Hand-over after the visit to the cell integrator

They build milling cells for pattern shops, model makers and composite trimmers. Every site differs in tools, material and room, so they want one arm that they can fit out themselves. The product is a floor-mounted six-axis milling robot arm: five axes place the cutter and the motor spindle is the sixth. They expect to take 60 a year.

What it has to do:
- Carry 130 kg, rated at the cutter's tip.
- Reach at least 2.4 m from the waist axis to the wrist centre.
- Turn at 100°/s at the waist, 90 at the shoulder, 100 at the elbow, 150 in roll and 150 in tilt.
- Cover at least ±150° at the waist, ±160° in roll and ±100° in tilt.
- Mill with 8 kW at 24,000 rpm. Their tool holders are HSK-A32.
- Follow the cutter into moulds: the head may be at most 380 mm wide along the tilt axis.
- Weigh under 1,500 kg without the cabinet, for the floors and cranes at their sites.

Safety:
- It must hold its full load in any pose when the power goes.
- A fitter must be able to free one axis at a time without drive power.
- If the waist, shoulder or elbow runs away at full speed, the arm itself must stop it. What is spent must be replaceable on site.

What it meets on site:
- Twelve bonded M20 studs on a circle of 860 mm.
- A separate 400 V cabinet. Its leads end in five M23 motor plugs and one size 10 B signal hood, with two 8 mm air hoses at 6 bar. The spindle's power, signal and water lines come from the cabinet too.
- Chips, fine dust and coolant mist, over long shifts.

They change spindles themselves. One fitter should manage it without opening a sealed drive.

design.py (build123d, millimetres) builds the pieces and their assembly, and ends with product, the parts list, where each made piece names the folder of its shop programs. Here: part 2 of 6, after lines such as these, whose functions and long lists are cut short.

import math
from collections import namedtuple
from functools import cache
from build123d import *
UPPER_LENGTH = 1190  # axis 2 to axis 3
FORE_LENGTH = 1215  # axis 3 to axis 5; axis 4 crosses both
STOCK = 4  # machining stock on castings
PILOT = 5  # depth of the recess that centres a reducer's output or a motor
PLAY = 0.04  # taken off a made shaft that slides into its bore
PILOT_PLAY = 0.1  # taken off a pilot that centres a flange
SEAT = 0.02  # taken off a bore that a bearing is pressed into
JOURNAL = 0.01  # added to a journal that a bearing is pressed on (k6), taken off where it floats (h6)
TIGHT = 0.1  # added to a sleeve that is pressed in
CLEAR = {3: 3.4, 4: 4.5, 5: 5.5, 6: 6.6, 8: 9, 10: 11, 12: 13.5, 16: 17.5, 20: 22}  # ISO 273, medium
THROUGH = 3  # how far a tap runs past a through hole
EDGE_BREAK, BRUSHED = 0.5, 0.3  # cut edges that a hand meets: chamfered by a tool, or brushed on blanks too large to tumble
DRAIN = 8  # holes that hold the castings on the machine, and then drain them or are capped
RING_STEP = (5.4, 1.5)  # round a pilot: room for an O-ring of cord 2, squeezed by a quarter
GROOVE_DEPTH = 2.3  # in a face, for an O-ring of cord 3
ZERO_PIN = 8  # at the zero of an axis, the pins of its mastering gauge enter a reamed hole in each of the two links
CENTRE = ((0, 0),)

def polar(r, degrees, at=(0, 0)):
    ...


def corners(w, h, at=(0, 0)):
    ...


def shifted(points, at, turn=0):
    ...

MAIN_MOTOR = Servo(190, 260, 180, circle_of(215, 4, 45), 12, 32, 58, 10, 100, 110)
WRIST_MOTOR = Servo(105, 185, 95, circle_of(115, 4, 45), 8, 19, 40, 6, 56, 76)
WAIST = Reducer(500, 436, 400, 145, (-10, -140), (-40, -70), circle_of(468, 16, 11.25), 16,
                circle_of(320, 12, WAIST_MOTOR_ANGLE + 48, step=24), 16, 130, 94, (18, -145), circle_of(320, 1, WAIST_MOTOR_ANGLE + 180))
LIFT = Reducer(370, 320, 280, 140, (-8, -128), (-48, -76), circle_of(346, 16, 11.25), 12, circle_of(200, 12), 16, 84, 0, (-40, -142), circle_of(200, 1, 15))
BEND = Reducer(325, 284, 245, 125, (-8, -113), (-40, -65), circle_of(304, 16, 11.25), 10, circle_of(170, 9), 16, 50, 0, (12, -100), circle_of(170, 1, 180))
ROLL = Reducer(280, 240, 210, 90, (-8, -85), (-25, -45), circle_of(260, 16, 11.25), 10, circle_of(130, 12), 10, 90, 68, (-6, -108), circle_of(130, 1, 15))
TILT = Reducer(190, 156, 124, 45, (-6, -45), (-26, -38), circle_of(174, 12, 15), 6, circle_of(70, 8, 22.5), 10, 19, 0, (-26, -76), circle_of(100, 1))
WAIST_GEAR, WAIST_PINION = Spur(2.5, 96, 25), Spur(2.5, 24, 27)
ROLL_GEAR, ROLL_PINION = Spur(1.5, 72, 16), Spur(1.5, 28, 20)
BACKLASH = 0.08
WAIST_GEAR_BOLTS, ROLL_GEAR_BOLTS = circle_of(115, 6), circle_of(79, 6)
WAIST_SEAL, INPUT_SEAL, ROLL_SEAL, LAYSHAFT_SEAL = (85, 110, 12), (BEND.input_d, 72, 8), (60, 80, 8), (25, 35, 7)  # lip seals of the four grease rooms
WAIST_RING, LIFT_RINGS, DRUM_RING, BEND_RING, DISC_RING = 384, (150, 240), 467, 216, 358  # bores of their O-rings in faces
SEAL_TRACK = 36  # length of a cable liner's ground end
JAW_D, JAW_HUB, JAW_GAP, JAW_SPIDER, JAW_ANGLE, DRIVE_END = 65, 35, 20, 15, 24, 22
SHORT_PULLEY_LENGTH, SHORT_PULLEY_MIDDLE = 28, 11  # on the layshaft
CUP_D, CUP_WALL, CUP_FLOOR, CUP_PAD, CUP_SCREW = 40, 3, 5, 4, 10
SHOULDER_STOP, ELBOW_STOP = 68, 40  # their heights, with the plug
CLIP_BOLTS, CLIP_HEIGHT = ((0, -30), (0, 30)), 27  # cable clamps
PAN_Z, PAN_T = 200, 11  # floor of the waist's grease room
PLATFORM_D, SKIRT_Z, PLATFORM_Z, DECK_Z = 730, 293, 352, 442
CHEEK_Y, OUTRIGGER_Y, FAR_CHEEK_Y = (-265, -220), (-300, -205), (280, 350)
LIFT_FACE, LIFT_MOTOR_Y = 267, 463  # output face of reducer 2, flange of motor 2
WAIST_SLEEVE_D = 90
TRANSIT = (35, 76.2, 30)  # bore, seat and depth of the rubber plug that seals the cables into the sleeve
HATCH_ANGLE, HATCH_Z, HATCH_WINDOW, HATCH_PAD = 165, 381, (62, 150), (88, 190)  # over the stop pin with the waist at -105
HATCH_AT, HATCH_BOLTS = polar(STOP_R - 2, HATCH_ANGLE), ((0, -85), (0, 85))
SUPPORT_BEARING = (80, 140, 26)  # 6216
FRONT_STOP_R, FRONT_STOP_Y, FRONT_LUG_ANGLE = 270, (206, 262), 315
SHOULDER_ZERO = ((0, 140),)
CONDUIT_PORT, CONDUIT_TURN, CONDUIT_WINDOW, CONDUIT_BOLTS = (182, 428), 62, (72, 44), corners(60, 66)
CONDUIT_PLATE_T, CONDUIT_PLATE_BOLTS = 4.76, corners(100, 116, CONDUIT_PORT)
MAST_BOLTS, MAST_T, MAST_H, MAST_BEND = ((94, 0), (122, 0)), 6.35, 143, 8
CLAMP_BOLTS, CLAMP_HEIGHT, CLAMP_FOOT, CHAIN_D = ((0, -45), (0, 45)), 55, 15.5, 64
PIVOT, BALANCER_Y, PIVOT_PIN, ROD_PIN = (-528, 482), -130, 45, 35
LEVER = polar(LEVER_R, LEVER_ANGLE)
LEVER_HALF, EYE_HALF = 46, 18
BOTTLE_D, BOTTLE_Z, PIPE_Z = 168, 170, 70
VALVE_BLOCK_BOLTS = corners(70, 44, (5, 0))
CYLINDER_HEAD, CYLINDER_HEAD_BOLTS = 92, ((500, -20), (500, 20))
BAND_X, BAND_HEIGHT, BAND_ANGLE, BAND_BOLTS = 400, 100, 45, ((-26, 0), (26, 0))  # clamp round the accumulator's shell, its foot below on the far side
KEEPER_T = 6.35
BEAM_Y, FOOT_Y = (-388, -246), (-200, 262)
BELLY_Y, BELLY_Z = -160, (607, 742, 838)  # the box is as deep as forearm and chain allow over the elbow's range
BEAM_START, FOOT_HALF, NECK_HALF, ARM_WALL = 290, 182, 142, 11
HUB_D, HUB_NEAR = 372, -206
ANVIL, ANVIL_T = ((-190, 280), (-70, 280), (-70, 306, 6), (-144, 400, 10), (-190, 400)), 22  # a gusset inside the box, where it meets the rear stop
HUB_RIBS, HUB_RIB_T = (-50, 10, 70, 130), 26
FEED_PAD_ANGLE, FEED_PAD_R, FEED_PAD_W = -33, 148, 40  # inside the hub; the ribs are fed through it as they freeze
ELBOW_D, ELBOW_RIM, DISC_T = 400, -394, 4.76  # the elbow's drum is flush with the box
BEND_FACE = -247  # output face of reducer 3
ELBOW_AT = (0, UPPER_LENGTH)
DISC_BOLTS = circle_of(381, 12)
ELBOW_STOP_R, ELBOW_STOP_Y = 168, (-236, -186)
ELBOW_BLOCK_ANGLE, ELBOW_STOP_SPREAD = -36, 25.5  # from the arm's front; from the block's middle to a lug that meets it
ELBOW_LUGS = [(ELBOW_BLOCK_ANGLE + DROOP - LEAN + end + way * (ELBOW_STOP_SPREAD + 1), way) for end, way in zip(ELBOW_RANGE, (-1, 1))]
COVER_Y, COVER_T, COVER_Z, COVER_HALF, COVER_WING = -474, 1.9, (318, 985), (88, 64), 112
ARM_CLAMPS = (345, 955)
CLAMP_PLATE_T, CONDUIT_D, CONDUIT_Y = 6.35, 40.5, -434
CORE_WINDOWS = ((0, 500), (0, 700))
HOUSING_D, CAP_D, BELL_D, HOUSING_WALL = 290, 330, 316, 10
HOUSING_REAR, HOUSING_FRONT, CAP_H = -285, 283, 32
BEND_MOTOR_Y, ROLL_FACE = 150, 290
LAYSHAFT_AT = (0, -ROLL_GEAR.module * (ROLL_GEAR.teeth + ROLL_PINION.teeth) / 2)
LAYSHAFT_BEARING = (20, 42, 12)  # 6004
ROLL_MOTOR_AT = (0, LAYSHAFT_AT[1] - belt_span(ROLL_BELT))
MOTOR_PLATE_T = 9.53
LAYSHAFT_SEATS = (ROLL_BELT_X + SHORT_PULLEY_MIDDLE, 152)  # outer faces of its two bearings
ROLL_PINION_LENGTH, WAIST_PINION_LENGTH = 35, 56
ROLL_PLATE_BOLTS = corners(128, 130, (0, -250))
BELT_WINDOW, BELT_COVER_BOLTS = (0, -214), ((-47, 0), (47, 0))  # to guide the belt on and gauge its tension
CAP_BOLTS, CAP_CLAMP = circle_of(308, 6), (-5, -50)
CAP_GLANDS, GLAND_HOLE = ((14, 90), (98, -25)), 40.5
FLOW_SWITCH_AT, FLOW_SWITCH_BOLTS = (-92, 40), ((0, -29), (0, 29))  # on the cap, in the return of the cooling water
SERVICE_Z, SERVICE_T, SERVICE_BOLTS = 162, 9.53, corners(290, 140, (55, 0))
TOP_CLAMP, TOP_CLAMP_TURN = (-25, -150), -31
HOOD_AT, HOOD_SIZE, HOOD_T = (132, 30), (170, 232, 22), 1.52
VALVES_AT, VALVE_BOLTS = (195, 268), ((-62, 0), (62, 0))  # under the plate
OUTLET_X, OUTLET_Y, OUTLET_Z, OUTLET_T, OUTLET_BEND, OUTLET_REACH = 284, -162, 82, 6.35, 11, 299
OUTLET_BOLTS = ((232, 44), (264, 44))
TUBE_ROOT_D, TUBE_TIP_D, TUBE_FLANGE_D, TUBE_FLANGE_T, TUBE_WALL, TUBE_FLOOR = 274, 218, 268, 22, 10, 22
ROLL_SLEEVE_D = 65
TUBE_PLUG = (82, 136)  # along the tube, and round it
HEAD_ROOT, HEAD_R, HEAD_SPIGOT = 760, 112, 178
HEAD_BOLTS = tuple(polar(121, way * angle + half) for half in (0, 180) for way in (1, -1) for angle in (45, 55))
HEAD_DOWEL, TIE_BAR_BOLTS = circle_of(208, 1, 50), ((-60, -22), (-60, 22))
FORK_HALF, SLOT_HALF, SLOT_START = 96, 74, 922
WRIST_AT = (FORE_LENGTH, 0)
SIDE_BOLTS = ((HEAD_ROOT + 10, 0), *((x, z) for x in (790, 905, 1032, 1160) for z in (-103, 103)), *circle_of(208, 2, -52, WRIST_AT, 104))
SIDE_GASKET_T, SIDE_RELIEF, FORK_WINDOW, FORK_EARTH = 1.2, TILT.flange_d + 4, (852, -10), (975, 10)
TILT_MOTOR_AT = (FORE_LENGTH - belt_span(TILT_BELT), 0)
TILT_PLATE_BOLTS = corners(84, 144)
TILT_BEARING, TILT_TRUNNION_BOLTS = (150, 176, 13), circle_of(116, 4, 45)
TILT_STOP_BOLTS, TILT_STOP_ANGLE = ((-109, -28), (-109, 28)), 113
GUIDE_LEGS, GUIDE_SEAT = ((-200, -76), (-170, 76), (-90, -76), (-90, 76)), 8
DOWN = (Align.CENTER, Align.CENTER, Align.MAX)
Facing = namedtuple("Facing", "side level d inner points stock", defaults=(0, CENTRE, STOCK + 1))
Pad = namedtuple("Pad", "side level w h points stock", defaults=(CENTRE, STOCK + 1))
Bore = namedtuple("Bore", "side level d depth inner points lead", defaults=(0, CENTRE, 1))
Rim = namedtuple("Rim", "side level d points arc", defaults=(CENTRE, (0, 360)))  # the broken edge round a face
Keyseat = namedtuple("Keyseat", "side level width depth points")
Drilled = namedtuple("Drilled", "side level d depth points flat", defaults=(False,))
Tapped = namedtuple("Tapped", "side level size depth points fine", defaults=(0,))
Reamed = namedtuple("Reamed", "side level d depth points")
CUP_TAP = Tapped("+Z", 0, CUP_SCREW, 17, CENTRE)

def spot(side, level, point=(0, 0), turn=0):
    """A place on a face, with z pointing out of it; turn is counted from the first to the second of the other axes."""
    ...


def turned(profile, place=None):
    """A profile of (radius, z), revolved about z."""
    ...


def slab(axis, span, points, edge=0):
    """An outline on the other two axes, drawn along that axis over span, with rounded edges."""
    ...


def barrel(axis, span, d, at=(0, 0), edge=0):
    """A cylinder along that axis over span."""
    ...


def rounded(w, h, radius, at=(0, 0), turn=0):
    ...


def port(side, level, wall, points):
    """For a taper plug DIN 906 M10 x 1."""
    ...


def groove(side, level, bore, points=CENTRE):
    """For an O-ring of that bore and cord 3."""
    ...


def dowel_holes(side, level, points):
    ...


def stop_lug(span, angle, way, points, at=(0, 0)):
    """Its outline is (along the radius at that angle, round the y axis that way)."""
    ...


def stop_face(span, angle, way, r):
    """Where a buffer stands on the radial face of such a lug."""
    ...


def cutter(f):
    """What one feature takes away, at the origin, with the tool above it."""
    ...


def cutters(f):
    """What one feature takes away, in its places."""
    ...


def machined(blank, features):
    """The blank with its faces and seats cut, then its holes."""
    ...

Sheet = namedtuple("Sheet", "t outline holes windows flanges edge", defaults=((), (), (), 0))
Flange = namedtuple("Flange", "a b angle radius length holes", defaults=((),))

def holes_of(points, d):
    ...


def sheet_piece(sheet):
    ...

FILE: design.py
def cup_profile(height):
    r, hole, rim = CUP_D / 2, CLEAR[CUP_SCREW] / 2, height - CUP_PAD
    return [(hole, 0), (r, 0), (r, rim - 1), (r - 1, rim), (r - CUP_WALL, rim), (r - CUP_WALL, CUP_FLOOR), (hole, CUP_FLOOR)]  # the first fold starts at the chamfered rim


def make_shoulder_crush_cup():
    return turned(cup_profile(SHOULDER_STOP))


def make_elbow_crush_cup():
    return turned(cup_profile(ELBOW_STOP))


def sleeve_profile(bore, shank, seat, collar, grip, length):
    """A liner that keeps cables off a reducer's input: pressed in over grip, under its collar. A lip seal runs on its hardened and ground end."""
    r, s = bore / 2, (seat + TIGHT) / 2
    return [(r + 1.5, -length), (shank / 2 - 0.8, -length), (shank / 2, 3 - length), (shank / 2, SEAL_TRACK - length), (shank / 2 + 1, SEAL_TRACK - length), (shank / 2 + 1, -grip - 8),
            (s, -grip), (s, 0), (collar / 2, 0), (collar / 2, 4), (collar / 2 - 1, 5), (r + 2, 5), (r, 3), (r, 1.5 - length)]


WAIST_SLEEVE = sleeve_profile(TRANSIT[1], WAIST_SEAL[0], WAIST_SLEEVE_D, 100, 22, DECK_Z - PAN_Z + 12)
ROLL_SLEEVE = sleeve_profile(53.975, ROLL_SEAL[0], ROLL_SLEEVE_D, 74, TUBE_FLOOR, 176)


def make_waist_sleeve():
    return turned(WAIST_SLEEVE)


def make_roll_sleeve():
    return turned(ROLL_SLEEVE)


def tip_radius(spur):
    return spur.module * (spur.teeth + 2) / 2


def tooth_gaps(spur, z):
    """What the hob takes from a blank: involute teeth of 20 degrees, one of them on +x."""
    pitch = spur.module * spur.teeth / 2
    base, root, tip = pitch * math.cos(math.radians(20)), pitch - 1.25 * spur.module, tip_radius(spur) + 0.2

    def half_gap(r):
        roll = math.acos(min(base / r, 1))
        tooth = (math.pi * spur.module / 2 - BACKLASH) / (2 * pitch) + math.tan(math.radians(20)) - math.radians(20) - math.tan(roll) + roll
        return 180 / spur.teeth - math.degrees(tooth)

    foot = max(base, root)
    left = [polar(r, half_gap(r)) for r in (foot, (foot + tip) / 2, tip)]
    right = [(x, -y) for x, y in left]
    floor = [polar(root, way * half_gap(foot)) for way in (1, -1)] if foot > root else []
    with BuildPart() as gap:
        with BuildSketch(Plane.XY.offset(z - 0.5)):
            with BuildLine():
                ThreePointArc(*left)
                ThreePointArc(*right)
                Line(left[2], right[2])
                Polyline(left[0], *floor, right[0])
            make_face()
        extrude(amount=spur.width + 1, dir=(0, 0, 1))
    return [Rot(0, 0, (k + 0.5) * 360 / spur.teeth) * gap.part for k in range(spur.teeth)]


KEY_RISE = {6: 2.5, 10: 3}  # DIN 6885: how far a key of that width stands out of its shaft
KEY_SINK = {6: 3.5, 10: 5}


def keyway_reach(bore, width):
    return bore / 2 + KEY_RISE[width] + 0.3


def keyway(bore, width, span):
    return slab("Z", span, [(0, -width / 2), (keyway_reach(bore, width), -width / 2), (keyway_reach(bore, width), width / 2), (0, width / 2)])


def gear_profile(spur, reducer, hole):
    """A ring that is centred on the reducer's input by a recess 3 deep."""
    seat, bore = (reducer.input_d + PLAY) / 2, hole / 2
    return [(seat + 0.5, 0), (tip_radius(spur), 0), (tip_radius(spur), spur.width), (bore, spur.width), (bore, 3), (seat, 3), (seat, 0.5)]


def pinion_profile(spur, bore, hub, length):
    r = bore / 2
    return [(r + 0.5, 0), (tip_radius(spur), 0), (tip_radius(spur), spur.width), (hub / 2, spur.width), (hub / 2, length - 0.5), (hub / 2 - 0.5, length),
            (r + 0.5, length), (r, length - 0.5), (r, 0.5)]


LAYSHAFT_END = 19
WAIST_GEAR_BLANK, ROLL_GEAR_BLANK = gear_profile(WAIST_GEAR, WAIST, WAIST.bore), gear_profile(ROLL_GEAR, ROLL, ROLL.bore)
WAIST_GEAR_CUTS = [Drilled("+Z", WAIST_GEAR.width, CLEAR[8], WAIST_GEAR.width - 2, WAIST_GEAR_BOLTS)]
ROLL_GEAR_CUTS = [Drilled("+Z", ROLL_GEAR.width, CLEAR[5], ROLL_GEAR.width - 2, ROLL_GEAR_BOLTS)]
WAIST_PINION_BLANK = pinion_profile(WAIST_PINION, MAIN_MOTOR.shaft, 50, WAIST_PINION_LENGTH)
ROLL_PINION_BLANK = pinion_profile(ROLL_PINION, LAYSHAFT_END, 29, ROLL_PINION_LENGTH)


def toothed(profile, spur, *cuts):
    with BuildPart() as wheel:
        add(turned(profile))
        add([*tooth_gaps(spur, 0), *cuts], mode=Mode.SUBTRACT)
    return wheel.part


def make_waist_gear():
    return machined(toothed(WAIST_GEAR_BLANK, WAIST_GEAR), WAIST_GEAR_CUTS)


def make_roll_gear():
    return machined(toothed(ROLL_GEAR_BLANK, ROLL_GEAR), ROLL_GEAR_CUTS)


def make_waist_pinion():
    return toothed(WAIST_PINION_BLANK, WAIST_PINION, keyway(MAIN_MOTOR.shaft, MAIN_MOTOR.key, (0, WAIST_PINION_LENGTH)))


def make_roll_pinion():
    return toothed(ROLL_PINION_BLANK, ROLL_PINION, keyway(LAYSHAFT_END, 6, (0, ROLL_PINION_LENGTH)))


MAST_EDGE, MAST_HOLES = 71, MAST_H - 16
MAST_X = MAST_EDGE - MAST_BEND - MAST_T  # the face that carries the clamp
MAST = Sheet(MAST_T, [(MAST_EDGE, -42), (134, -42, 8), (134, 42, 8), (MAST_EDGE, 42)], holes_of(MAST_BOLTS, 7), flanges=[
    Flange((MAST_EDGE, 42), (MAST_EDGE, -42), 90, MAST_BEND, MAST_H, [(12, MAST_HOLES, 7), (72, MAST_HOLES, 7)])])
RATING = Sheet(1.52, rounded(64, 72, 3), holes_of(((0, -28), (0, 28)), 4.5))
STOP_HATCH = Sheet(COVER_T, rounded(HATCH_PAD[0] - 4, HATCH_PAD[1], 30), holes_of(HATCH_BOLTS, 7))
CONDUIT_PLATE = Sheet(CONDUIT_PLATE_T, rounded(116, 132, 6, CONDUIT_PORT), holes_of(CONDUIT_PLATE_BOLTS, 6), [rounded(*CONDUIT_WINDOW, 13, CONDUIT_PORT, CONDUIT_TURN)])
CONDUIT_PLATE_TAPS = [Tapped("+Z", CONDUIT_PLATE_T, 4, CONDUIT_PLATE_T + THROUGH, shifted(CONDUIT_BOLTS, CONDUIT_PORT, CONDUIT_TURN))]


def make_conduit_plate():
    return machined(sheet_piece(CONDUIT_PLATE), CONDUIT_PLATE_TAPS)


def make_stop_hatch():
    return sheet_piece(STOP_HATCH)


def make_cable_mast():
    return sheet_piece(MAST)


def make_rating_plate():
    return sheet_piece(RATING)


# ================================================================ balancer
PIVOT_R = (PIVOT_PIN - PLAY) / 2
PIVOT_PIN_PROFILE = [(0, -70), (PIVOT_R - 1, -70), (PIVOT_R, -69), (PIVOT_R, 102), (30, 102), (30, 109), (29, 110), (0, 110)]
PIVOT_PIN_CUTS = [Tapped("-Z", -70, 16, 32, CENTRE)]
ROD_R = (ROD_PIN - PLAY) / 2
ROD_PIN_LENGTH = 2 * LEVER_HALF + 0.4  # the keeper is drawn against the pin, not against the lugs
ROD_PIN_PROFILE = [(0, -ROD_PIN_LENGTH), (ROD_R - 1, -ROD_PIN_LENGTH), (ROD_R, 1 - ROD_PIN_LENGTH), (ROD_R, 0), (23, 0), (23, 5), (22, 6), (0, 6)]
ROD_PIN_CUTS = [Tapped("-Z", -ROD_PIN_LENGTH, 10, 22, CENTRE)]
KEEPER = Sheet(KEEPER_T, 46, [(0, 0, CLEAR[10])])
PIVOT_CAP = Sheet(KEEPER_T, 56, [(0, 0, CLEAR[16])])
VALVE_BLOCK, VALVE_BLOCK_CORNER = ((-95, -32, 50), (110, 32, 92)), 6
SWITCH_PORT = (66, PIPE_Z)
VALVE_BLOCK_CUTS = [
    Drilled("+Z", 92, CLEAR[8], 43, VALVE_BLOCK_BOLTS),
    Tapped("+Z", 92, 20, 15, ((10, 0),), 1.5),  # ports ISO 9974-1, M20 x 1.5
    Drilled("+X", 110, 10, 100, ((0, PIPE_Z),)),
    Tapped("+X", 110, 20, 15, ((0, PIPE_Z),), 1.5),
    Drilled("-X", -95, 10, 105, ((0, PIPE_Z),)),
    Tapped("-X", -95, 20, 15, ((0, PIPE_Z),), 1.5),
    Drilled("+Y", 32, 10, 32, (SWITCH_PORT,)),
    Tapped("+Y", 32, 20, 15, (SWITCH_PORT,), 1.5),
]
SADDLE_T, SADDLE_BEND = 3.42, 4
SADDLE_RISE = BOTTLE_Z - VALVE_BLOCK[1][2] - SADDLE_T - SADDLE_BEND
SADDLE = Sheet(SADDLE_T, [(31, -35, 4), (58, -35), (58, 35), (31, 35, 4)], holes_of(VALVE_BLOCK_BOLTS[::3], CLEAR[8]), flanges=[
    Flange((58, -35), (58, 35), 90, SADDLE_BEND, SADDLE_RISE + 32, [(35, SADDLE_RISE, 48.4)])])
STAY_T, STAY_BEND = 7.94, 11
BAND_FOOT = polar(BAND_HEIGHT, -BAND_ANGLE, (0, BOTTLE_Z))
STAY_SLOPE = (BAND_FOOT[0] - CYLINDER_HEAD / 2) / math.sin(math.radians(BAND_ANGLE))  # from the stay's corner to the clamp's foot
STAY_SETBACK = (STAY_BEND + STAY_T) * math.tan(math.radians(BAND_ANGLE / 2))
STAY_EDGE = BAND_FOOT[1] - STAY_SLOPE * math.cos(math.radians(BAND_ANGLE)) - STAY_SETBACK
STAY = Sheet(STAY_T, [(470, -36, 10), (524, -36, 8), (524, 40, 8), (BAND_X + 42, 52, 8), (BAND_X + 42, STAY_EDGE), (BAND_X - 42, STAY_EDGE), (BAND_X - 42, 24, 10)],
             holes_of(CYLINDER_HEAD_BOLTS, CLEAR[8]), flanges=[
    Flange((BAND_X + 42, STAY_EDGE), (BAND_X - 42, STAY_EDGE), -BAND_ANGLE, STAY_BEND, 46, holes_of(shifted(BAND_BOLTS, (42, STAY_SLOPE - STAY_SETBACK)), 10))])
OIL_PIPE, OIL_PIPE_SPAN = (15.875, 2), (126, 484)


def make_pivot_pin():
    return machined(turned(PIVOT_PIN_PROFILE), PIVOT_PIN_CUTS)


def make_rod_pin():
    return machined(turned(ROD_PIN_PROFILE), ROD_PIN_CUTS)


def make_keeper_plate():
    return sheet_piece(KEEPER)


def make_pivot_cap():
    return sheet_piece(PIVOT_CAP)


def make_oil_block():
    low, high = VALVE_BLOCK
    return machined(slab("Z", (low[2], high[2]), rounded(high[0] - low[0], high[1] - low[1], VALVE_BLOCK_CORNER, ((low[0] + high[0]) / 2, 0))), VALVE_BLOCK_CUTS)


def make_accumulator_bracket():
    return sheet_piece(SADDLE)


def make_accumulator_stay():
    return sheet_piece(STAY)


def make_accumulator_clamp():
    with BuildPart() as clamp:
        add([slab("Z", (0, 15), rounded(76, 30, 4)), barrel("X", (-15, 15), BOTTLE_D + 6, (0, BAND_HEIGHT))])
        add(barrel("Z", (BAND_HEIGHT - 30, BAND_HEIGHT + 30), 14, (0, BOTTLE_D / 2 + 8), 2))  # its tension screw
        add(barrel("X", (-40, 40), BOTTLE_D, (0, BAND_HEIGHT)), mode=Mode.SUBTRACT)
    return machined(clamp.part, [Drilled("-Z", 0, 8, 15, BAND_BOLTS, True)])


def make_oil_pipe():
    return make_ring(OIL_PIPE[0] - 2 * OIL_PIPE[1], OIL_PIPE[0], OIL_PIPE_SPAN[1] - OIL_PIPE_SPAN[0])


def make_cylinder_barrel():
    with BuildPart() as body:
        add(slab("Y", (-50, 50), rounded(110, 100, 8, (5, 0)), 3))
        add(barrel("X", (50, 480), 76))
        add(slab("X", (470, 530), rounded(CYLINDER_HEAD, CYLINDER_HEAD, 10), 3))
        for at in corners(70, 70):  # tie rods with their nuts
            add(barrel("X", (50, 480), 10, at))
            add(barrel("X", (525, 540), 17, at, 2))
        add(slab("Y", (-16, 16), rounded(44, 44, 5, (494, PIPE_Z - 10)), 3))  # elbow on the rod side's port
        add([barrel("X", (62, 468), 63), barrel("X", (460, 540), 36.1), barrel("Y", (-50, 50), PIVOT_PIN + PLAY)], mode=Mode.SUBTRACT)
        add([barrel("X", (470, OIL_PIPE_SPAN[1]), OIL_PIPE[0], (0, PIPE_Z)), barrel("X", (470, 500), 10, (0, PIPE_Z)),
             barrel("Z", (24, PIPE_Z), 8, (494, 0)), barrel("X", (460, 500), 9, (0, 26))], mode=Mode.SUBTRACT)
        add([barrel("Z", (28, 50), 8, at) for at in VALVE_BLOCK_BOLTS], mode=Mode.SUBTRACT)
        add(cutters(Drilled("+Y", CYLINDER_HEAD / 2, 8, 16, CYLINDER_HEAD_BOLTS, True)), mode=Mode.SUBTRACT)
    return body.part


def make_cylinder_rod():
    with BuildPart() as rod:
        add(barrel("Y", (-EYE_HALF - 0.5, EYE_HALF + 0.5), 72, edge=3))
        add(barrel("X", (-570, -25), 36))
        add(barrel("X", (-611, -566), 62.9))
        add(barrel("Y", (-20, 20), ROD_PIN + PLAY), mode=Mode.SUBTRACT)
    return rod.part


def make_accumulator():
    r = BOTTLE_D / 2
    with BuildPart() as bottle:
        add(turned([(5, -14), (10, -14), (10, 0), (24, 0), (24, 36), (34, 36), (34, 58), (r, 72, 50), (r, 418, 50), (30, 436), (30, 458), (17, 460), (17, 494), (12, 496), (12, 518, 4),
                    (0, 518), (0, 422), (r - 7, 410, 44), (r - 7, 80, 44), (5, 66)]))
        add(barrel("Z", (428, 444), 88, edge=3))  # collar under the nut
        with BuildSketch(Plane.XY.offset(458)):  # nut of the gas valve
            RegularPolygon(21, 6, major_radius=False)
        extrude(amount=14)
    return bottle.part


def make_accumulator_elbow():
    rise = BOTTLE_Z - VALVE_BLOCK[1][2]
    with BuildPart() as elbow:
        add(turned([(0, -13), (10, -13), (10, 0), (19, 0), (19, 16), (14, 18), (14, rise), (0, rise)]))
        add(slab("Y", (-21, 21), rounded(66, 44, 8, (7, rise)), 3))
        add([barrel("Z", (-13, rise), 9), barrel("X", (-5, 40), 10, (0, rise)), barrel("X", (24, 40), 20, (0, rise))], mode=Mode.SUBTRACT)
    return elbow.part


def make_pipe_union():
    with BuildPart() as union:
        with BuildSketch():
            RegularPolygon(15, 6, major_radius=False)
        extrude(amount=30)
        Cylinder(10, 13, align=DOWN)
        add([barrel("Z", (-13, 30), 10), barrel("Z", (16, 30), OIL_PIPE[0])], mode=Mode.SUBTRACT)
    return union.part


# ================================================================ upper arm
def arm_box(wall, edge):
    """The cranked box: its side view, drawn through a body that tapers to the elbow and has draft toward +y."""
    near, far, top = BEAM_Y[0] + wall, BEAM_Y[1] - wall, UPPER_LENGTH - 60
    side = [(FOOT_Y[0] + wall, 0), (FOOT_Y[0] + wall, BEAM_START + wall, 34 + wall), (near, BEAM_START + wall, 34 - wall), (near, top), (far, top),
            (far, BELLY_Z[2] - wall / 3, 80 + wall), (BELLY_Y - wall, BELLY_Z[1] - wall / 3, 80 - wall), (BELLY_Y - wall, BELLY_Z[0] - wall / 3, 200 + wall),
            (FOOT_Y[1] - wall, 150 - wall / 3, 140 - wall), (FOOT_Y[1] - wall, 0)]
    with BuildPart() as box:
        for y, draft in ((-400, 0), (280, 14)):
            with BuildSketch(Plane(spot("-Y", y))):
                foot, neck = FOOT_HALF - wall - draft, NECK_HALF - wall - draft
                Polygon((-foot, -10), (foot, -10), (neck, top + 10), (-neck, top + 10), align=None)
        loft(ruled=True)
        add(slab("X", (-250, 250), side), mode=Mode.INTERSECT)
        flanks = box.faces().sort_by(Axis.X)
        fillet([e for face in (flanks[0], flanks[-1]) for e in face.edges() if 1 < e.center().Z < top - 1], edge)
    return box.part


BEND_SEAT = BEND_FACE + BEND.flange[0]
HUB_FAR = LIFT_FACE + PILOT
FRONT_BUFFER_AT = stop_face(FRONT_STOP_Y, FRONT_LUG_ANGLE, 1, FRONT_STOP_R)


def elbow_block():
    """Its flanks are square to the buffers that meet them."""
    inner, outer = shifted(((143, -ELBOW_STOP), (193, -ELBOW_STOP)), (0, 0), ELBOW_STOP_SPREAD)
    return stop_lug((BEND_SEAT + 20, ELBOW_STOP_Y[1]), ELBOW_BLOCK_ANGLE, 1, [(*inner, 4), (*outer, 4), (outer[0], -outer[1], 4), (inner[0], -inner[1], 4)], ELBOW_AT)


@cache
def arm_outside():
    with BuildPart() as body:
        add(arm_box(0, 20))
        add(turned([(0, HUB_NEAR - STOCK), (95, HUB_NEAR - STOCK), (100, HUB_NEAR + 3), (HUB_D / 2 + 4, HUB_NEAR + 3, 14), (HUB_D / 2 - 6, HUB_FAR - 6, 10), (160, HUB_FAR - 6),
                    (156, HUB_FAR + STOCK), (0, HUB_FAR + STOCK)], spot("+Y", 0)))
        add(turned([(0, ELBOW_RIM - STOCK), (ELBOW_D / 2, ELBOW_RIM - STOCK), (ELBOW_D / 2 - 4, BEAM_Y[1] + 6, 16), (0, BEAM_Y[1] + 6)], spot("+Y", 0, ELBOW_AT)))
        lever = [(-140, 75), (LEVER[0] - 48, LEVER[1] + 32, 36), (LEVER[0] - 36, LEVER[1] - 44, 36), (-110, -125)]
        add(slab("Y", (BALANCER_Y - LEVER_HALF + 2, BALANCER_Y + LEVER_HALF - 2), lever, 5))
        add(barrel("Y", (BALANCER_Y - LEVER_HALF - STOCK, BALANCER_Y + LEVER_HALF + STOCK), 52, LEVER))
        add([stop_lug(FRONT_STOP_Y, FRONT_LUG_ANGLE, 1, [(160, 0), (FRONT_STOP_R + 23, 0, 3), (FRONT_STOP_R + 20, 32, 8), (160, 32)]), elbow_block()])
        add([stop_lug((y, y + 18), FRONT_LUG_ANGLE, 1, [(160, 10), (280, 10), (280, 28), (120, 124)]) for y in (FRONT_STOP_Y[0] + 5, FRONT_STOP_Y[1] - 23)])  # the lug's gussets
        for y in HUB_RIBS:  # ribs across the hub's front
            add(slab("Y", (y, y + HUB_RIB_T), [(150, 40), (204, -20, 20), (190, -120, 30), (90, -145)], 6))
        add(slab("X", (160, 178), rounded(44, 44, 5, (150, 100)), 3))  # square pad on the foot
        for z in ARM_CLAMPS:
            add(slab("Y", (ELBOW_RIM - STOCK, BEAM_Y[0] + 5), rounded(124, 40, 8, (0, z))))
    return body.part


@cache
def arm_rooms():
    """The box and hub, the head, and the slot in the lever."""
    with BuildPart() as box:
        add(arm_box(ARM_WALL, 10))
        add([barrel("Y", (-400, -200), ELBOW_D - 10, ELBOW_AT), barrel("Y", (-230, HUB_NEAR + 36), 200), barrel("Y", (LIFT_FACE - 46, 300), 330)], mode=Mode.SUBTRACT)
        add([slab("Y", (-400, BEAM_Y[0] + 24), rounded(124, 36, 10, (0, z)), 6) for z in ARM_CLAMPS], mode=Mode.SUBTRACT)
        add(slab("Y", [(sum(CHEEK_Y) + way * ANVIL_T) / 2 for way in (-1, 1)], ANVIL, 4), mode=Mode.SUBTRACT)
        add(turned([(0, -260), (62, -260), (62, HUB_NEAR + 35), (104, HUB_NEAR + 35, 10), (120, HUB_NEAR + 20, 10), (HUB_D / 2 - 9, HUB_NEAR + 20, 10),
                    (HUB_D / 2 - 18, LIFT_FACE - 24, 12), (132, LIFT_FACE - 24, 10), (118, LIFT_FACE - 45, 5), (82, LIFT_FACE - 45, 5), (62, LIFT_FACE - 16),
                    (62, 320), (0, 320)], spot("+Y", 0)))
        add([barrel("Y", (-430, BEAM_Y[0] + 30), 90, at) for at in CORE_WINDOWS])
        add(slab("Y", (BALANCER_Y - 32, BALANCER_Y + 32), [(-200, 0), (-178, -24), (-140, -92), (-56, -176), (-200, -200)]), mode=Mode.SUBTRACT)  # under the slot, which clears the rod in an overrun
        add(slab("Y", (HUB_NEAR, HUB_RIBS[-1] + HUB_RIB_T), rounded(60, FEED_PAD_W, 12, polar(FEED_PAD_R + 30, FEED_PAD_ANGLE), FEED_PAD_ANGLE), 6), mode=Mode.SUBTRACT)
    head = turned([(0, -430), (173, -430), (173, ELBOW_RIM + 16, 4), (180, ELBOW_RIM + 26, 4), (180, BEND_SEAT + 4, 5), (168, BEND_SEAT + 4), (166, BEND_SEAT - STOCK),
                   (BEND.body_d / 2 - STOCK, BEND_SEAT - STOCK), (BEND.body_d / 2 - STOCK, BEND_SEAT + 36), (172, BEND_SEAT + 36, 8), (176, -200), (0, -200)],
                  spot("+Y", 0, ELBOW_AT)) - elbow_block()
    slot = slab("Y", (BALANCER_Y - EYE_HALF - 3, BALANCER_Y + EYE_HALF + 3), [(-320, 130), (-190, 130), (-190, -30), (-150, -100), (-80, -170), (-320, -170)])
    return box.part, head, slot


ARM_JIG = [Drilled("+Y", BELLY_Y, DRAIN, 14, shifted([(x, z) for x in (-27, 0, 27) for z in (-10, 10)], CORE_WINDOWS[1]))]
ARM_CUTS = [
    Facing("+Y", HUB_FAR, 322, 110),
    Bore("+Y", HUB_FAR, LIFT.out_d, PILOT, 110),
    Tapped("+Y", LIFT_FACE, 16, 29, LIFT.out_bolts),
    *(groove("+Y", LIFT_FACE, bore) for bore in LIFT_RINGS),
    dowel_holes("+Y", LIFT_FACE, LIFT.dowel),
    Facing("+Y", BALANCER_Y + LEVER_HALF, 56, 0, (LEVER,)),
    Facing("-Y", ELBOW_RIM, ELBOW_D + 4, 338, (ELBOW_AT,)),
    Rim("-Y", ELBOW_RIM, ELBOW_D - 0.2, (ELBOW_AT,)),
    groove("-Y", ELBOW_RIM, DISC_RING, (ELBOW_AT,)),
    Facing("-Y", BEND_SEAT, 338, BEND.body_d - 14, (ELBOW_AT,)),
    Bore("-Y", BEND_SEAT, BEND.body_d, 38, BEND.body_d - 44, (ELBOW_AT,), 0),
    Bore("-Y", BEND_SEAT, BEND.body_d + RING_STEP[0], RING_STEP[1], BEND.body_d - 36, (ELBOW_AT,), 0),
    Tapped("-Y", BEND_SEAT, 10, 21, shifted(BEND.case_bolts, ELBOW_AT)),
    Tapped("-Y", ELBOW_RIM, 6, 13, shifted(DISC_BOLTS, ELBOW_AT)),
    Pad("-Y", ELBOW_RIM, 134, 50, [(0, z) for z in ARM_CLAMPS]),
    Tapped("-Y", ELBOW_RIM, 8, 19, [p for z in ARM_CLAMPS for p in shifted(CLAMP_BOLTS, (0, z), 90)]),
    Facing("-Y", HUB_NEAR, 204, 110),
    Bore("-Y", HUB_NEAR, SUPPORT_BEARING[1] - SEAT, SUPPORT_BEARING[2], 96),
    Facing("-Y", BALANCER_Y - LEVER_HALF, 56, 0, (LEVER,)),
    Bore("-Y", BALANCER_Y - LEVER_HALF, ROD_PIN, 2 * LEVER_HALF + 1, 0, (LEVER,)),
]
ARM_PORTS = [port(side, way * (ELBOW_D / 2 - 1), 19, ((-340, UPPER_LENGTH),)) for side, way in (("-X", -1), ("+X", 1))]  # fill and drain

ARM_TAPS = [*ARM_PORTS, Reamed("-Y", HUB_NEAR + 3, ZERO_PIN, 10, SHOULDER_ZERO), Reamed("-X", 2 - ELBOW_D / 2, ZERO_PIN, 12, ((BEND_SEAT + 18, UPPER_LENGTH),))]


def make_upper_arm():
    with BuildPart() as arm:
        add(machined(arm_outside().cut(*arm_rooms()), ARM_JIG + ARM_CUTS + ARM_TAPS))
        add(FRONT_BUFFER_AT * cutter(CUP_TAP), mode=Mode.SUBTRACT)
    return arm.part


COVER_FACE = [(-COVER_HALF[0], COVER_Z[0]), (COVER_HALF[0], COVER_Z[0]), (COVER_HALF[1], COVER_Z[1]), (-COVER_HALF[1], COVER_Z[1])]
ARM_CLAMP_BOLTS = [p for z in ARM_CLAMPS for p in shifted(CLAMP_BOLTS, (0, z), 90)]
COVER_TAPER = math.degrees(math.atan2(COVER_HALF[0] - COVER_HALF[1], COVER_Z[1] - COVER_Z[0]))
COVER_SIDE = [polar(-COVER_T, COVER_TAPER, COVER_FACE[1]), *COVER_FACE[1:3], polar(-COVER_T, COVER_TAPER, COVER_FACE[2])]  # the ends leave each fold squarely
ARM_COVER = Sheet(COVER_T, [*COVER_SIDE, *((-x, z) for x, z in COVER_SIDE[::-1])], holes_of(ARM_CLAMP_BOLTS, 10), flanges=[
    Flange(COVER_FACE[1], COVER_FACE[2], -45, 3, COVER_WING), Flange(COVER_FACE[3], COVER_FACE[0], -45, 3, COVER_WING)], edge=BRUSHED)
CLAMP_PLATE = Sheet(CLAMP_PLATE_T, rounded(52, 126, 4), holes_of(CLAMP_BOLTS, CLEAR[8]))
ELBOW_DISC = Sheet(DISC_T, ELBOW_D, holes_of(DISC_BOLTS, 7), edge=EDGE_BREAK)


def make_arm_cover():
    return sheet_piece(ARM_COVER)


def make_clamp_plate():
    return sheet_piece(CLAMP_PLATE)


def make_elbow_disc():
    return sheet_piece(ELBOW_DISC)


# ================================================================ elbow housing
ALONG_X = spot("+X", 0)
ROLL_SEAT = ROLL_FACE + ROLL.flange[1]
ELBOW_BUFFERS = [stop_face(ELBOW_STOP_Y, angle, way, ELBOW_STOP_R) for angle, way in ELBOW_LUGS]


def belt_case(half):
    return [(-half, -60), (-half, ROLL_MOTOR_AT[1] - half, half - 4), (half, ROLL_MOTOR_AT[1] - half, half - 4), (half, -60)]


@cache
def housing_outside():
    r, rear = HOUSING_D / 2, HOUSING_REAR - STOCK
    with BuildPart() as body:
        add(turned([(0, rear), (CAP_D / 2, rear), (CAP_D / 2, -226, 6), (r, -218, 8), (r, 150, 30), (BELL_D / 2, 178, 30), (BELL_D / 2, HOUSING_FRONT + STOCK), (0, HOUSING_FRONT + STOCK)], ALONG_X))
        add(barrel("Y", (BEND_FACE - PILOT - STOCK, 0), 274))
        add(barrel("Y", (0, BEND_MOTOR_Y + STOCK), 250))
        add(slab("X", (rear, -230), belt_case(74)))
        for at in SERVICE_BOLTS:
            add(turned([(0, 100), (19, 100), (15, SERVICE_Z), (0, SERVICE_Z)], Pos(*at)))
        add(slab("Y", (OUTLET_Y - STOCK, -120), rounded(60, 64, 8, (248, 42))))
        for angle, way in ELBOW_LUGS:
            add(stop_lug(ELBOW_STOP_Y, angle, way, [(120, -14), (144, 0, 10), (195, 0, 4), (191, 38, 8), (92, 92)]))  # its face blends into the barrel
        for angle in (140, 220, 320):  # ribs from the cross barrel to the bell
            add(Rot(angle, 0, 0) * slab("Z", (-7, 7), [(70, 130), (120, 160, 30), (262, 168, 10), (276, 150), (276, 130)], 4))
        add(slab("Y", (-7, 7), [(206, -148), (226, -204, 8), (258, -204, 5), (258, -188, 5), (240, -186, 5), (240, -148)], 3))  # hooked lug under the bell
    return body.part


@cache
def housing_room():
    r, pilot = HOUSING_D / 2 - HOUSING_WALL, ROLL.body_d / 2 - STOCK
    with BuildPart() as room:
        add(turned([(0, -226), (r, -226, 12), (r, 150, 20), (r + 9, 178, 20), (r + 9, ROLL_SEAT - 36, 10), (pilot, ROLL_SEAT - 36), (pilot, ROLL_SEAT + STOCK),
                    (146, ROLL_SEAT + STOCK, 2), (147, 330), (0, 330)], ALONG_X))
        add(barrel("Y", (BEND_FACE + 50, 0), 250, edge=12))
        add(barrel("Y", (BEND_MOTOR_Y - 34, 160), 246, edge=8), mode=Mode.SUBTRACT)
        add(barrel("Y", (100, BEND_MOTOR_Y - 18), 170, edge=7) & barrel("X", (-100, 100), 2 * r - 2))
        add([barrel("Y", (-260, 160), 78), barrel("Y", (20, 160), JAW_D + 30, edge=8)], mode=Mode.SUBTRACT)  # tunnel for the drive shaft of axis 3 and its coupling
        add(slab("X", (LAYSHAFT_SEATS[1] - 11, LAYSHAFT_SEATS[1] + STOCK), [(-70, -160), (70, -160), (26, -44, 22), (-26, -44, 22)]), mode=Mode.SUBTRACT)  # bearing web and its boss
        add(barrel("X", (LAYSHAFT_SEATS[1] - 27, LAYSHAFT_SEATS[1] + STOCK), 60, LAYSHAFT_AT), mode=Mode.SUBTRACT)
        add([barrel("X", (LAYSHAFT_SEATS[1] - t, LAYSHAFT_SEATS[1] + STOCK), d) for t, d in ((8, 300), (14, 104))], mode=Mode.SUBTRACT)  # wall of the grease room
        add([barrel("Y", (-300, 200), 58), barrel("Y", (30, 200), JAW_D + 10, edge=4), barrel("X", (100, 180), ROLL_SEAL[0] + 10)])
        add(barrel("X", (-330, -240), 286, edge=8))
        add(slab("X", (-330, -240), belt_case(54)))
        add(slab("X", (HOUSING_REAR - STOCK, HOUSING_REAR + 8), corners(130, 48, (0, -162))), mode=Mode.SUBTRACT)  # closes the gap between cap and motor plate
        add(barrel("X", (LAYSHAFT_SEATS[0] - STOCK, -230), 62, LAYSHAFT_AT), mode=Mode.SUBTRACT)
        add([barrel("X", (-300, 0), 33, LAYSHAFT_AT), barrel("X", (0, 180), 29, LAYSHAFT_AT)])
        add(barrel("X", (-250, -210), 150, (45, 30)))  # cable way through the rear wall
    return room.part


HOUSING_JIG = [
    Drilled("+X", -230, DRAIN, 13, corners(70, 140, (0, -265))),
    Drilled("+Y", 74, DRAIN, 23, [(-262, z) for z in range(-205, -306, -20)]),
    Drilled("-Y", -74, DRAIN, 23, [(-262, z) for z in range(-205, -306, -20)]),
]
HOUSING_CUTS = [
    Facing("-X", HOUSING_REAR, CAP_D + 4, 274),
    Pad("-X", HOUSING_REAR, 160, 280, ((0, -256),)),
    Rim("-X", HOUSING_REAR, CAP_D, CENTRE, (120, 420)),
    Facing("-X", LAYSHAFT_SEATS[0], 68, 0, (LAYSHAFT_AT,)),
    Bore("-X", LAYSHAFT_SEATS[0], LAYSHAFT_BEARING[1], LAYSHAFT_BEARING[2] + 0.5, 0, (LAYSHAFT_AT,), 0.5),  # floats as the housing warms
    Tapped("-X", HOUSING_REAR, 6, 14, (*CAP_BOLTS, *ROLL_PLATE_BOLTS)),
    Facing("+X", HOUSING_FRONT, BELL_D + 6, 276),
    Rim("+X", HOUSING_FRONT, BELL_D),
    Facing("+X", ROLL_SEAT, ROLL.flange_d + 6, ROLL.body_d - 14),
    Bore("+X", ROLL_SEAT, ROLL.body_d, 38, ROLL.body_d - 44, lead=0),
    Bore("+X", ROLL_SEAT, ROLL.body_d + RING_STEP[0], RING_STEP[1], ROLL.body_d - 36, lead=0),
    Facing("+X", LAYSHAFT_SEATS[1], 98, 56),
    Bore("+X", LAYSHAFT_SEATS[1], ROLL_SEAL[1], ROLL_SEAL[2], 40),
    Facing("+X", LAYSHAFT_SEATS[1], 52, 0, (LAYSHAFT_AT,)),
    Bore("+X", LAYSHAFT_SEATS[1], LAYSHAFT_BEARING[1] - SEAT, LAYSHAFT_BEARING[2], 0, (LAYSHAFT_AT,)),
    Bore("+X", LAYSHAFT_SEATS[1] - LAYSHAFT_BEARING[2], LAYSHAFT_SEAL[1], LAYSHAFT_SEAL[2] + 2, 0, (LAYSHAFT_AT,), 0),
    Tapped("+X", ROLL_SEAT, 10, 21, ROLL.case_bolts),
    Facing("+Y", BEND_MOTOR_Y, 256, 44),
    Bore("+Y", BEND_MOTOR_Y, MAIN_MOTOR.pilot, PILOT, 44),
    Tapped("+Y", BEND_MOTOR_Y, 12, 22, MAIN_MOTOR.bolts),
    Facing("-Y", BEND_FACE - PILOT, 280, 44),
    Bore("-Y", BEND_FACE - PILOT, BEND.out_d, PILOT, 44),
    Bore("-Y", BEND_FACE, INPUT_SEAL[1], INPUT_SEAL[2] + 1, 30),
    groove("-Y", BEND_FACE, BEND_RING),
    dowel_holes("-Y", BEND_FACE, BEND.dowel),
    Tapped("-Y", BEND_FACE, 16, 34, BEND.out_bolts),
    Pad("-Y", OUTLET_Y, 70, 74, ((248, 42),)),
    Tapped("-Y", OUTLET_Y, 8, 15, OUTLET_BOLTS),
]
HOUSING_PORTS = [port("+Y", BELL_D / 2, 14, ((192, 0),)), port("-Z", -BELL_D / 2, 14, ((192, 0),))]  # fill and drain
VENT_AT, VENT_TAP = Rot(62, 0, 0) * Pos(196, 0, BELL_D / 2), Tapped("+Z", 0, 20, 14 + THROUGH, CENTRE, 1.5)  # lets the air out as the grease goes in
HOUSING_TAPS = [Tapped("+Z", SERVICE_Z, 8, 18, SERVICE_BOLTS), *HOUSING_PORTS,
                Reamed("-X", -137, ZERO_PIN, 12, ((BEND_FACE + 22, 0),)), Reamed("-Z", -BELL_D / 2, ZERO_PIN, 14, ((HOUSING_FRONT - 10, 0),))]


def make_elbow_housing():
    with BuildPart() as housing:
        add(machined(housing_outside() - housing_room(), HOUSING_JIG + HOUSING_CUTS + HOUSING_TAPS))
        add([VENT_AT * cutter(VENT_TAP), *(place * cutter(CUP_TAP) for place in ELBOW_BUFFERS)], mode=Mode.SUBTRACT)
    return housing.part


@cache
def cap_casting():
    r = CAP_D / 2
    return turned([(0, CAP_H - 12), (140, CAP_H - 12, 8), (143, -3), (r, -3), (r - 1.5, CAP_H - 2), (r - 3, CAP_H + 3), (0, CAP_H + 3)])


CAP_CLAMP_TURN = 35
CAP_CLAMP_BOLTS = shifted(CLAMP_BOLTS, CAP_CLAMP, CAP_CLAMP_TURN)


def from_behind(points):
    """Places on a face, as the piece that is screwed to it sees them."""
    return [(y, -z) for y, z in points]


CAP_FACES = [Facing("-Z", 0, CAP_D + 4, 270), Facing("+Z", CAP_H, CAP_D + 4), Rim("-Z", 0, CAP_D - 0.3), Rim("+Z", CAP_H, CAP_D - 4.2)]
CAP_JIG = [Drilled("+Z", CAP_H, CLEAR[6], CAP_H + 1, CAP_BOLTS)]
CAP_CUTS = [Bore("+Z", CAP_H, GLAND_HOLE, 13, 0, from_behind(CAP_GLANDS), 0.5), Tapped("+Z", CAP_H, 8, 13, from_behind(CAP_CLAMP_BOLTS)),
            Tapped("+Z", CAP_H, 5, 13, from_behind(shifted(FLOW_SWITCH_BOLTS, FLOW_SWITCH_AT)))]


def make_rear_cap():
    return machined(cap_casting(), CAP_FACES + CAP_JIG + CAP_CUTS)


ROLL_PLATE = Sheet(MOTOR_PLATE_T, [(-76, -400, 8), (76, -400, 8), (76, -150, 3), (30, -167, 60), (-30, -167, 60), (-76, -150, 3)],
                   [(*ROLL_MOTOR_AT, WRIST_MOTOR.pilot + 0.4)], [rounded(76, 44, 6, BELT_WINDOW), *(rounded(7, 12, 3.4, at) for at in ROLL_PLATE_BOLTS)])  # slots tension the belt
ROLL_PLATE_TAPS = [Tapped("+Z", MOTOR_PLATE_T, size, MOTOR_PLATE_T + THROUGH, points)
                   for size, points in ((8, shifted(WRIST_MOTOR.bolts, ROLL_MOTOR_AT)), (4, shifted(BELT_COVER_BOLTS, BELT_WINDOW)))]
BELT_COVER = Sheet(COVER_T, rounded(108, 58, 5), holes_of(BELT_COVER_BOLTS, CLEAR[4]))
TILT_PLATE = Sheet(MOTOR_PLATE_T, rounded(122, 168, 10), [(0, 0, WRIST_MOTOR.pilot + 0.4)], [rounded(12, 7, 3.4, at) for at in TILT_PLATE_BOLTS])
TILT_PLATE_TAPS = [Tapped("+Z", MOTOR_PLATE_T, 8, MOTOR_PLATE_T + THROUGH, WRIST_MOTOR.bolts)]
SERVICE_CLIPS = ((215, 196), (116, 196))  # under the plate
SERVICE_FRONT, SERVICE_TIES = 280, (-65, 75)  # the cables are tied along the front edge
SERVICE_PLATE = Sheet(SERVICE_T, [(-80, -222, 8), (50, -222, 8), (50, -92, 8), (SERVICE_FRONT, -92, 8), (SERVICE_FRONT, 300, 8), (10, 300, 8), (-112, 92, 8), (-112, -110, 8)],
                      (*holes_of(SERVICE_BOLTS, CLEAR[8]), *((SERVICE_FRONT - 15, y, 10) for y in SERVICE_TIES)), [rounded(36, 100, 10, (SERVICE_FRONT - 38, 10))], edge=EDGE_BREAK)
TOP_CLAMP_BOLTS = shifted(CLAMP_BOLTS, TOP_CLAMP, TOP_CLAMP_TURN)
SERVICE_TAPS = [Tapped("+Z", SERVICE_T, 8, SERVICE_T + THROUGH, TOP_CLAMP_BOLTS), Tapped("+Z", SERVICE_T, 5, SERVICE_T + THROUGH, shifted(VALVE_BOLTS, VALVES_AT)),
                Tapped("+Z", SERVICE_T, 6, SERVICE_T + THROUGH, [HOOD_AT, *(p for at in SERVICE_CLIPS for p in shifted(CLIP_BOLTS, at))])]
HOOD_BEND = 2
HOOD_FACE = corners(*(size - 2 * (HOOD_BEND + HOOD_T) for size in HOOD_SIZE[:2]))
SERVICE_HOOD = Sheet(HOOD_T, HOOD_FACE, holes_of(CENTRE, 7), flanges=[Flange(HOOD_FACE[k - 1], HOOD_FACE[k], -90, HOOD_BEND, HOOD_SIZE[2] - HOOD_BEND) for k in range(4)])
OUTLET_EDGE = OUTLET_Z - OUTLET_T - OUTLET_BEND
OUTLET = Sheet(OUTLET_T, [(220, 18, 5), (OUTLET_X + 16, 18, 5), (OUTLET_X + 16, OUTLET_EDGE), (220, OUTLET_EDGE)], holes_of(OUTLET_BOLTS, CLEAR[8]), flanges=[
    Flange((OUTLET_X + 16, OUTLET_EDGE), (220, OUTLET_EDGE), 90, OUTLET_BEND, OUTLET_REACH,
           holes_of(shifted(CLIP_BOLTS, (16, OUTLET_Y - CONDUIT_Y - OUTLET_T - OUTLET_BEND)), 7))], edge=BRUSHED)


def make_roll_motor_plate():
    return machined(sheet_piece(ROLL_PLATE), ROLL_PLATE_TAPS)


def make_belt_cover():
    return sheet_piece(BELT_COVER)


def make_service_hood():
    return sheet_piece(SERVICE_HOOD)


def make_tilt_motor_plate():
    return machined(sheet_piece(TILT_PLATE), TILT_PLATE_TAPS)


def make_service_plate():
    return machined(sheet_piece(SERVICE_PLATE), SERVICE_TAPS)


def make_conduit_bracket():
    return sheet_piece(OUTLET)


# Shafts of bright bar with turned ends
LAYSHAFT_BAR, LAYSHAFT_BODY = 25.4, LAYSHAFT_SEATS[1] - LAYSHAFT_SEATS[0] - 2 * LAYSHAFT_BEARING[2]
LAYSHAFT_ENDS = (-LAYSHAFT_BEARING[2] - SHORT_PULLEY_LENGTH + 1, LAYSHAFT_BODY + LAYSHAFT_BEARING[2] + ROLL_PINION_LENGTH - 1)
LAY_R, LAY_JOURNAL = (LAYSHAFT_END - PLAY / 2) / 2, (LAYSHAFT_BEARING[0] + JOURNAL) / 2
LAY_TRACK, LAY_TRACK_R = LAYSHAFT_BODY - 16, LAYSHAFT_SEAL[0] / 2  # hardened and ground for the lip seal
LAYSHAFT = [(0, LAYSHAFT_ENDS[0]), (9, LAYSHAFT_ENDS[0]), (LAY_R, LAYSHAFT_ENDS[0] + 0.5), (LAY_R, -11.5), (LAY_JOURNAL, -11), (LAY_JOURNAL, 0), (LAYSHAFT_BAR / 2, 0),
            (LAYSHAFT_BAR / 2, LAY_TRACK), (LAY_TRACK_R, LAY_TRACK), (LAY_TRACK_R, LAYSHAFT_BODY - 1.5), (LAY_TRACK_R - 0.6, LAYSHAFT_BODY), (LAY_JOURNAL, LAYSHAFT_BODY),
            (LAY_JOURNAL, LAYSHAFT_BODY + 11), (LAY_R, LAYSHAFT_BODY + 11.5), (LAY_R, LAYSHAFT_ENDS[1] - 0.5), (9, LAYSHAFT_ENDS[1]), (0, LAYSHAFT_ENDS[1])]
SMALL_KEY, DRIVE_KEY = (6, 6, 20), (6, 6, 32)  # DIN 6885 A
LAYSHAFT_KEYS = (LAYSHAFT_ENDS[0] + 13, LAYSHAFT_ENDS[1] - 14)


def keyseat(d, key, z):
    half = (key[2] - key[0]) / 2
    return Keyseat("+X", d / 2, key[0], KEY_SINK[key[0]], ((0, z - half), (0, z + half)))


LAYSHAFT_CUTS = [keyseat(LAYSHAFT_END, SMALL_KEY, z) for z in LAYSHAFT_KEYS]
LAYSHAFT_TAPS = [Tapped("-Z", LAYSHAFT_ENDS[0], 6, 15, CENTRE), Tapped("+Z", LAYSHAFT_ENDS[1], 6, 15, CENTRE)]
INPUT_SOCKET = 54
DRIVE_BAR, DRIVE_START = 22.225, BEND_FACE + BEND.input[0] - INPUT_SOCKET
DRIVE_LENGTH = BEND_MOTOR_Y - MAIN_MOTOR.shaft_length - JAW_GAP - DRIVE_START
DRIVE_R, DRIVE_SEAT = (DRIVE_END - PLAY / 2) / 2, INPUT_SOCKET + 4
DRIVE_SHAFT = [(0, 0), (DRIVE_R - 1, 0), (DRIVE_R, 1), (DRIVE_R, DRIVE_SEAT), (DRIVE_BAR / 2, DRIVE_SEAT), (DRIVE_BAR / 2, DRIVE_LENGTH - DRIVE_SEAT), (DRIVE_R, DRIVE_LENGTH - DRIVE_SEAT),
               (DRIVE_R, DRIVE_LENGTH - 1), (DRIVE_R - 1, DRIVE_LENGTH), (0, DRIVE_LENGTH)]
DRIVE_KEYS = (INPUT_SOCKET / 2, DRIVE_LENGTH - 19)
DRIVE_SHAFT_CUTS = [keyseat(DRIVE_END, DRIVE_KEY, z) for z in DRIVE_KEYS]


def make_layshaft():
    return machined(turned(LAYSHAFT), LAYSHAFT_TAPS + LAYSHAFT_CUTS)


def make_elbow_drive_shaft():
    return machined(turned(DRIVE_SHAFT), DRIVE_SHAFT_CUTS)


# ================================================================ forearm: z along axis 4, from the output face of its reducer
TUBE_LENGTH = HEAD_ROOT - ROLL_FACE
TUBE_NECK = TUBE_LENGTH - TUBE_FLANGE_T


@cache
def tube_outside():
    root, tip, flange = TUBE_ROOT_D / 2, TUBE_TIP_D / 2, TUBE_FLANGE_D / 2
    return turned([(0, -PILOT - 3), (root + 8, -PILOT - 3), (root + 8, 24), (root, 30, 6), (tip, TUBE_NECK - 12), (tip + 0.5, TUBE_NECK - 5), (flange + 3, TUBE_NECK - 2.5),
                   (flange + 3, TUBE_LENGTH + 3), (HEAD_SPIGOT / 2 + 3, TUBE_LENGTH + 3), (HEAD_SPIGOT / 2 + 3, TUBE_LENGTH + 7), (0, TUBE_LENGTH + 7)])


@cache
def tube_room():
    return turned([(0, -60), (29, -60), (29, TUBE_FLOOR + 2), (TUBE_ROOT_D / 2 - TUBE_WALL, TUBE_FLOOR + 2, 16), (TUBE_TIP_D / 2 - TUBE_WALL, TUBE_NECK - 14, 20), (79, TUBE_NECK + 6, 6),
                   (79, TUBE_LENGTH + 60), (0, TUBE_LENGTH + 60)])


TUBE_RING_SEAT = (110, GROOVE_DEPTH)  # O-ring inside the screws
TUBE_SEAT = 152  # faced under their washers
TUBE_TURNING = [
    Facing("-Z", -PILOT, 300),
    Facing("-Z", 32, 300, TUBE_ROOT_D + 10, stock=40),
    Bore("-Z", -PILOT, ROLL.out_d, PILOT),
    Bore("-Z", 0, *TUBE_RING_SEAT, lead=0),
    Bore("-Z", 0, ROLL_SLEEVE_D, TUBE_FLOOR + 1, lead=0),
    Facing("-Z", TUBE_NECK, 300, TUBE_TIP_D + 1),
    Facing("+Z", TUBE_FLOOR, TUBE_SEAT),
    Facing("+Z", TUBE_LENGTH + 4, 300),
    Facing("+Z", TUBE_LENGTH, 300, HEAD_SPIGOT - PILOT_PLAY),
    Facing("+Z", TUBE_NECK - 1, 300, TUBE_FLANGE_D, stock=30),
    Rim("-Z", -PILOT, TUBE_ROOT_D + 10),
    Rim("-Z", TUBE_NECK, TUBE_FLANGE_D),
    Rim("+Z", TUBE_LENGTH, TUBE_FLANGE_D),
]
TUBE_JIG = [Drilled("-Z", 0, CLEAR[10], TUBE_FLOOR + 1, ROLL.out_bolts), Drilled("+Z", TUBE_LENGTH, CLEAR[10], TUBE_FLANGE_T + 1, HEAD_BOLTS),
            dowel_holes("-Z", 0, ROLL.dowel), dowel_holes("+Z", TUBE_LENGTH, HEAD_DOWEL), Reamed("-Y", -TUBE_ROOT_D / 2 - 5, ZERO_PIN, 12, ((0, 10),))]
TUBE_TAPER = math.atan2((TUBE_ROOT_D - TUBE_TIP_D) / 2, TUBE_NECK - 42)
TUBE_PLUG_AT = Rot(0, 0, TUBE_PLUG[1]) * Pos(TUBE_ROOT_D / 2 - (TUBE_PLUG[0] - 30) * math.tan(TUBE_TAPER), 0, TUBE_PLUG[0]) * Rot(0, 90 - math.degrees(TUBE_TAPER), 0)
TUBE_PLUG_TAP = Tapped("+Z", 0, 20, TUBE_WALL + 2 * THROUGH, CENTRE)  # for a lifting eye

TIE_BAR_T, TIE_BAR_LENGTH, TIE_BAR_EDGE, TIE_BAR_BEND = 3.42, 130, -49, 4
TIE_BAR = Sheet(TIE_BAR_T, [(TIE_BAR_EDGE, 37), (-69, 37, 12), (-69, -37, 12), (TIE_BAR_EDGE, -37)], holes_of(TIE_BAR_BOLTS, 7), flanges=[
    Flange((TIE_BAR_EDGE, -37), (TIE_BAR_EDGE, 37), 90, TIE_BAR_BEND, TIE_BAR_LENGTH, [(37 + y, TIE_BAR_LENGTH - 12, CLEAR[6]) for _, y in CLIP_BOLTS])])


def make_cable_bar():  # its clamp is closed while the head hangs before the tube, the rear glands still loose
    return sheet_piece(TIE_BAR)


def make_forearm_tube():
    with BuildPart() as tube:
        add(machined(tube_outside() - tube_room(), TUBE_TURNING + TUBE_JIG))
        add(TUBE_PLUG_AT * cutter(TUBE_PLUG_TAP), mode=Mode.SUBTRACT)
    return tube.part


# ================================================================ head
def head_outline(r, start):
    """The fork's side view."""
    with BuildSketch() as side:
        with BuildLine():
            Polyline((FORE_LENGTH, r), (start, r), (start, -r), (FORE_LENGTH, -r))
            ThreePointArc((FORE_LENGTH, -r), (FORE_LENGTH + r, 0), (FORE_LENGTH, r))
        make_face()
        fillet(side.vertices().group_by(Axis.X)[0], 4)
    return side.sketch


@cache
def fork_outside():
    with BuildPart() as body:
        with BuildSketch(Plane.XZ):
            add(head_outline(HEAD_R + 2, HEAD_ROOT - STOCK))
        extrude(amount=FORK_HALF + STOCK, both=True, taper=1.1)
        add(slab("Z", (-130, 130), [(SLOT_START, -SLOT_HALF, 10), (1400, -SLOT_HALF), (1400, SLOT_HALF), (SLOT_START, SLOT_HALF, 10)]), mode=Mode.SUBTRACT)
    return body.part


@cache
def fork_room():
    with BuildPart() as room:
        add(slab("X", (HEAD_ROOT + 22, SLOT_START - 10), [(-82, -62, 10), (-48, -100, 10), (48, -100, 10), (82, -62, 10), (82, 62, 10), (48, 100, 10), (-48, 100, 10), (-82, 62, 10)], 5))
        add(barrel("X", (HEAD_ROOT - 50, HEAD_ROOT + 30), 158))
        add(slab("X", (HEAD_ROOT + 2, HEAD_ROOT + PILOT + 9), corners(40, 140, (TIE_BAR_EDGE - 19, 0))), mode=Mode.SUBTRACT)  # ledge for the cable bar
        add(slab("Y", (-130, -70), rounded(128, 112, 8, (847, 0))))  # the motor goes in here
        add(slab("Y", (30, 130), rounded(118, 150, 16, FORK_WINDOW)))  # and the spindle's lines come out here
        add(barrel("Y", (-130, -60), TILT.body_d - 2 * STOCK, WRIST_AT))
        add(barrel("Y", (60, 130), TILT_BEARING[1] - 16, WRIST_AT))
    return room.part


FORK_CUTS = [
    Pad("-Y", -FORK_HALF, 600, 240, ((1045, 0),)),
    Bore("-Y", -FORK_HALF, TILT.body_d, 24, TILT.body_d - 44, (WRIST_AT,)),
    Tapped("-Y", -FORK_HALF, 6, 14, (*shifted(TILT.case_bolts, WRIST_AT), *shifted(TILT_PLATE_BOLTS, TILT_MOTOR_AT))),
    Tapped("-Y", -FORK_HALF, 6, 12, SIDE_BOLTS),
    Pad("+Y", FORK_HALF, 600, 240, ((1045, 0),)),
    Bore("+Y", FORK_HALF, TILT_BEARING[1] - SEAT, TILT_BEARING[2], TILT_BEARING[1] - 50, (WRIST_AT,)),
    Bore("+Y", FORK_HALF - TILT_BEARING[2], TILT_BEARING[1] - 7, 11, TILT_BEARING[1] - 50, (WRIST_AT,), 0),
    Tapped("+Y", FORK_HALF, 6, 12, (*SIDE_BOLTS, FORK_EARTH, *shifted(from_behind(GUIDE_LEGS), WRIST_AT))),
    Tapped("+Y", FORK_HALF, 8, 12, shifted(TILT_STOP_BOLTS, WRIST_AT)),
    Pad("-X", HEAD_ROOT, 216, 244),
    Bore("-X", HEAD_ROOT, HEAD_SPIGOT, PILOT, 88),
    Tapped("-X", HEAD_ROOT, 10, 24, HEAD_BOLTS),
    Tapped("-X", HEAD_ROOT + PILOT, 6, 9 + THROUGH, TIE_BAR_BOLTS),
    dowel_holes("-X", HEAD_ROOT, HEAD_DOWEL),
]
